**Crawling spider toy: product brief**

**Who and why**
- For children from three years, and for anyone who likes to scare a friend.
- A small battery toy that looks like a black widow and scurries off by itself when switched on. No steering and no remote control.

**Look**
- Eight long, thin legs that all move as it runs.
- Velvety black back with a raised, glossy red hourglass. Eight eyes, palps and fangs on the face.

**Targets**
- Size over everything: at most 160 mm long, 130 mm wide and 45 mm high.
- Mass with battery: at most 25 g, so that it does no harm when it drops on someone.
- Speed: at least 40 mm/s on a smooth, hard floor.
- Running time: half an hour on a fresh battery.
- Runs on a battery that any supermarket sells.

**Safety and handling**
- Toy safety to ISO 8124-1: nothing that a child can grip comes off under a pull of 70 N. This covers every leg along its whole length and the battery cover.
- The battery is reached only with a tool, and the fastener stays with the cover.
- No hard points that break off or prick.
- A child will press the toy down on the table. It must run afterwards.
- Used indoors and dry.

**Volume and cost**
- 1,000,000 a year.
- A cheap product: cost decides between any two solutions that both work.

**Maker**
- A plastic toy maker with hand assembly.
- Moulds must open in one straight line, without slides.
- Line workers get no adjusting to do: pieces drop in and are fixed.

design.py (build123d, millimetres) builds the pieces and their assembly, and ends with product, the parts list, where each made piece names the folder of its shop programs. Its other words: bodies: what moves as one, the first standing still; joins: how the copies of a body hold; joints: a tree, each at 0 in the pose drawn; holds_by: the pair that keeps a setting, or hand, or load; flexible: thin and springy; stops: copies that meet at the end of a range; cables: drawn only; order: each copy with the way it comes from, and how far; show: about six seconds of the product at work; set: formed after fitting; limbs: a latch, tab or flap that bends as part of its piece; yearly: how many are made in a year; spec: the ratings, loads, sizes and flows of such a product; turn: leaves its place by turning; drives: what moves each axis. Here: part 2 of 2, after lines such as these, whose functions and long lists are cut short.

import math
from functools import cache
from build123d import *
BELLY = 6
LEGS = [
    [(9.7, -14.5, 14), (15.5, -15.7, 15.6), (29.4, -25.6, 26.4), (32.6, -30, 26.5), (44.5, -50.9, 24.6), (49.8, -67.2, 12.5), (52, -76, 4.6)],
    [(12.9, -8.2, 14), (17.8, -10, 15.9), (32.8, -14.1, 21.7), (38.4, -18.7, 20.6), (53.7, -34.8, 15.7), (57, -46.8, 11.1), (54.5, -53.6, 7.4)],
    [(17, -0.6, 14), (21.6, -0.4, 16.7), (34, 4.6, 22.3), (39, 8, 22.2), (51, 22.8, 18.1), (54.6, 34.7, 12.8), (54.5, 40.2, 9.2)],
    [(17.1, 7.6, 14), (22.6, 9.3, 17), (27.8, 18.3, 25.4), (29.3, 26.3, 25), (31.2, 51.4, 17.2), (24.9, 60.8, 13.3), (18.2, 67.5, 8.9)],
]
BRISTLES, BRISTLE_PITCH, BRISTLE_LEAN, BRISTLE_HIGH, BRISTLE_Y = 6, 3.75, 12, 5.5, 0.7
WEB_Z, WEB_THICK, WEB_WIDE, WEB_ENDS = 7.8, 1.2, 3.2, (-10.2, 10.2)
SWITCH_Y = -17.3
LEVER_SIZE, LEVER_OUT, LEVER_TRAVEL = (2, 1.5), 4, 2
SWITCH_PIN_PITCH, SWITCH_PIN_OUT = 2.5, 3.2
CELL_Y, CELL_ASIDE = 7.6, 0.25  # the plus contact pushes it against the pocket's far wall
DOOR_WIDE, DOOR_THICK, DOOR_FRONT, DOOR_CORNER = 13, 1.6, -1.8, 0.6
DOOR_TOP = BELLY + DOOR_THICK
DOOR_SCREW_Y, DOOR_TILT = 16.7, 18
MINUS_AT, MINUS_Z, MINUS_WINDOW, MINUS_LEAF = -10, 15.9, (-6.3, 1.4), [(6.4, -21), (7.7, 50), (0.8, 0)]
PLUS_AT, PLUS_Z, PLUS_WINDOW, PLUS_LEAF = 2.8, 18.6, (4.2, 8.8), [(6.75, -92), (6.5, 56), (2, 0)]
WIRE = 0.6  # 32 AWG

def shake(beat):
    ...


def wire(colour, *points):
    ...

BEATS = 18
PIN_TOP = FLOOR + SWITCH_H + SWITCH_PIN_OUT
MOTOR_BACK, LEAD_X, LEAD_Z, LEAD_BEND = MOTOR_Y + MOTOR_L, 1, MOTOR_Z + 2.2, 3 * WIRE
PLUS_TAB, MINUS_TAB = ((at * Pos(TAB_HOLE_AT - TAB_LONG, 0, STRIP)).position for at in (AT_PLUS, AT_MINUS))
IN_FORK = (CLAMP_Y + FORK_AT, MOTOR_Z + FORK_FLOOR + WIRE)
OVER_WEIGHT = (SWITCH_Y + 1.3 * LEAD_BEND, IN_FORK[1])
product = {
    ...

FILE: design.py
    # One rail: the LR44 cell, 1.5 V, which sags to 1.3 V at the 80 mA of running; 0.2 A at the start, in 32 AWG wire.
    # Cell plus, plus contact, link wire, switch (0.5 A, the only stop), red lead, motor, blue lead, minus contact, cell minus.
    # There is no driver, brake, encoder or sensor. The wires are soldered once the clamp is on, and a dab of hot melt holds them in its fork
    "cables": [
        wire("red", (PLUS_TAB, (0, 0, 1)), ((0, PLUS_TAB.Y - 3, PLUS_Z + 3), (0, -1, 0)), ((-WIRE / 2, *IN_FORK), (0, -1, 0)),
             ((-SWITCH_PIN_PITCH + 0.5, *OVER_WEIGHT), (-0.3, -1, 0)), ((-SWITCH_PIN_PITCH, SWITCH_Y, PIN_TOP), (0, 0, -1))),
        wire("red", ((-LEAD_X, MOTOR_BACK, LEAD_Z), (0, 1, 0.5)), ((-LEAD_X, MOTOR_BACK + 1, LEAD_Z + LEAD_BEND), (0, 0, 1)),
             ((WIRE, MOTOR_BACK - 2, IN_FORK[1]), (0.2, -1, 0)), ((WIRE / 2, *IN_FORK), (0, -1, 0)), ((0, *OVER_WEIGHT), (0, -1, 0)), ((0, SWITCH_Y, PIN_TOP), (0, 0, -1))),
        wire("blue", ((LEAD_X, MOTOR_BACK, LEAD_Z), (0, 1, 0.5)), ((MINUS_TAB.X - 2, CELL_Y, MINUS_Z + 2), (0.3, 1, 0.2)),
             ((MINUS_TAB.X, MINUS_TAB.Y - 3, MINUS_Z + 3), (0, 1, 0)), (MINUS_TAB, (0, 0, -1))),
    ],
    "order": [
        {"put": ["Lower shell-1"]},
        # The bristles' tips find their windows before the web meets its studs
        {"put": ["Bristles-1"], "path": [[0, 0, BRISTLE_HIGH], [0, -0.8, WEB_Z - BRISTLE_HIGH], [0, 0, 14]]},
        {"put": ["Switch body-1", "Switch lever-1"], "from": [0, 0, 1], "travel": 18},
        {"put": ["Motor can-1", "Motor shaft-1", "Weight-1"], "from": [0, 0, 1], "travel": 14},
        {"put": ["Motor clamp-1"], "from": [0, 0, 1], "travel": 14},
        {"put": ["Minus contact-1", "Plus contact-1"], "from": [0, 0, 1], "travel": 14},
        {"put": ["Door nut-1"], "from": [0, 0, 1], "travel": 8},
        {"put": ["Left legs-1", "Right legs-1", "Face mask-1"], "from": [0, 0, 1], "travel": 18},
        {"group": "back", "steps": [{"put": ["Upper shell-1"]}, {"put": ["Hourglass-1"], "from": [0, 0, 1], "travel": 15}]},
        {"put": ["@back"], "from": [0, 0, 1], "travel": 26},
        {"put": ["Shell screw-1", "Shell screw-2", "Shell screw-3"], "from": [0, 0, -1], "travel": 22},
        {"put": ["Cell-1"], "from": [0, 0, -1], "travel": 14},
        {"put": ["Cell door-1"], "turn": {"at": [0, DOOR_FRONT, BELLY], "axis": [-1, 0, 0], "angle": DOOR_TILT}, "path": [[0, 1.1, -0.4], [0, 0, -12]]},
        {"put": ["Door screw-1"], "from": [0, 0, -1], "travel": 18},  # it is driven through the door beforehand, and comes with it, backed out
    ],
    "show": [
        {"move": {"switch": LEVER_TRAVEL}, "seconds": 0.6},
        *(shake(beat) for beat in range(BEATS)),
        {"move": {"switch": 0, **{name: 0 for name in shake(0)["move"] if name != "motor"}}, "seconds": 0.6},
    ],
    "spec": {
        "grams": 21,
        "volts": 1.5, "watts": 0.12, "run_hours": 0.5,
        "loads": [{"on": "Left legs-1", "newtons": 70, "way": [1, 0, 0], "at": LEGS[2][1]},  # a child pulls at a leg
                  {"on": "Cell door-1", "newtons": 70, "way": [0, 0, -1], "at": [0, DOOR_FRONT, DOOR_TOP]}],  # or pries at the door's far edge
    },
}
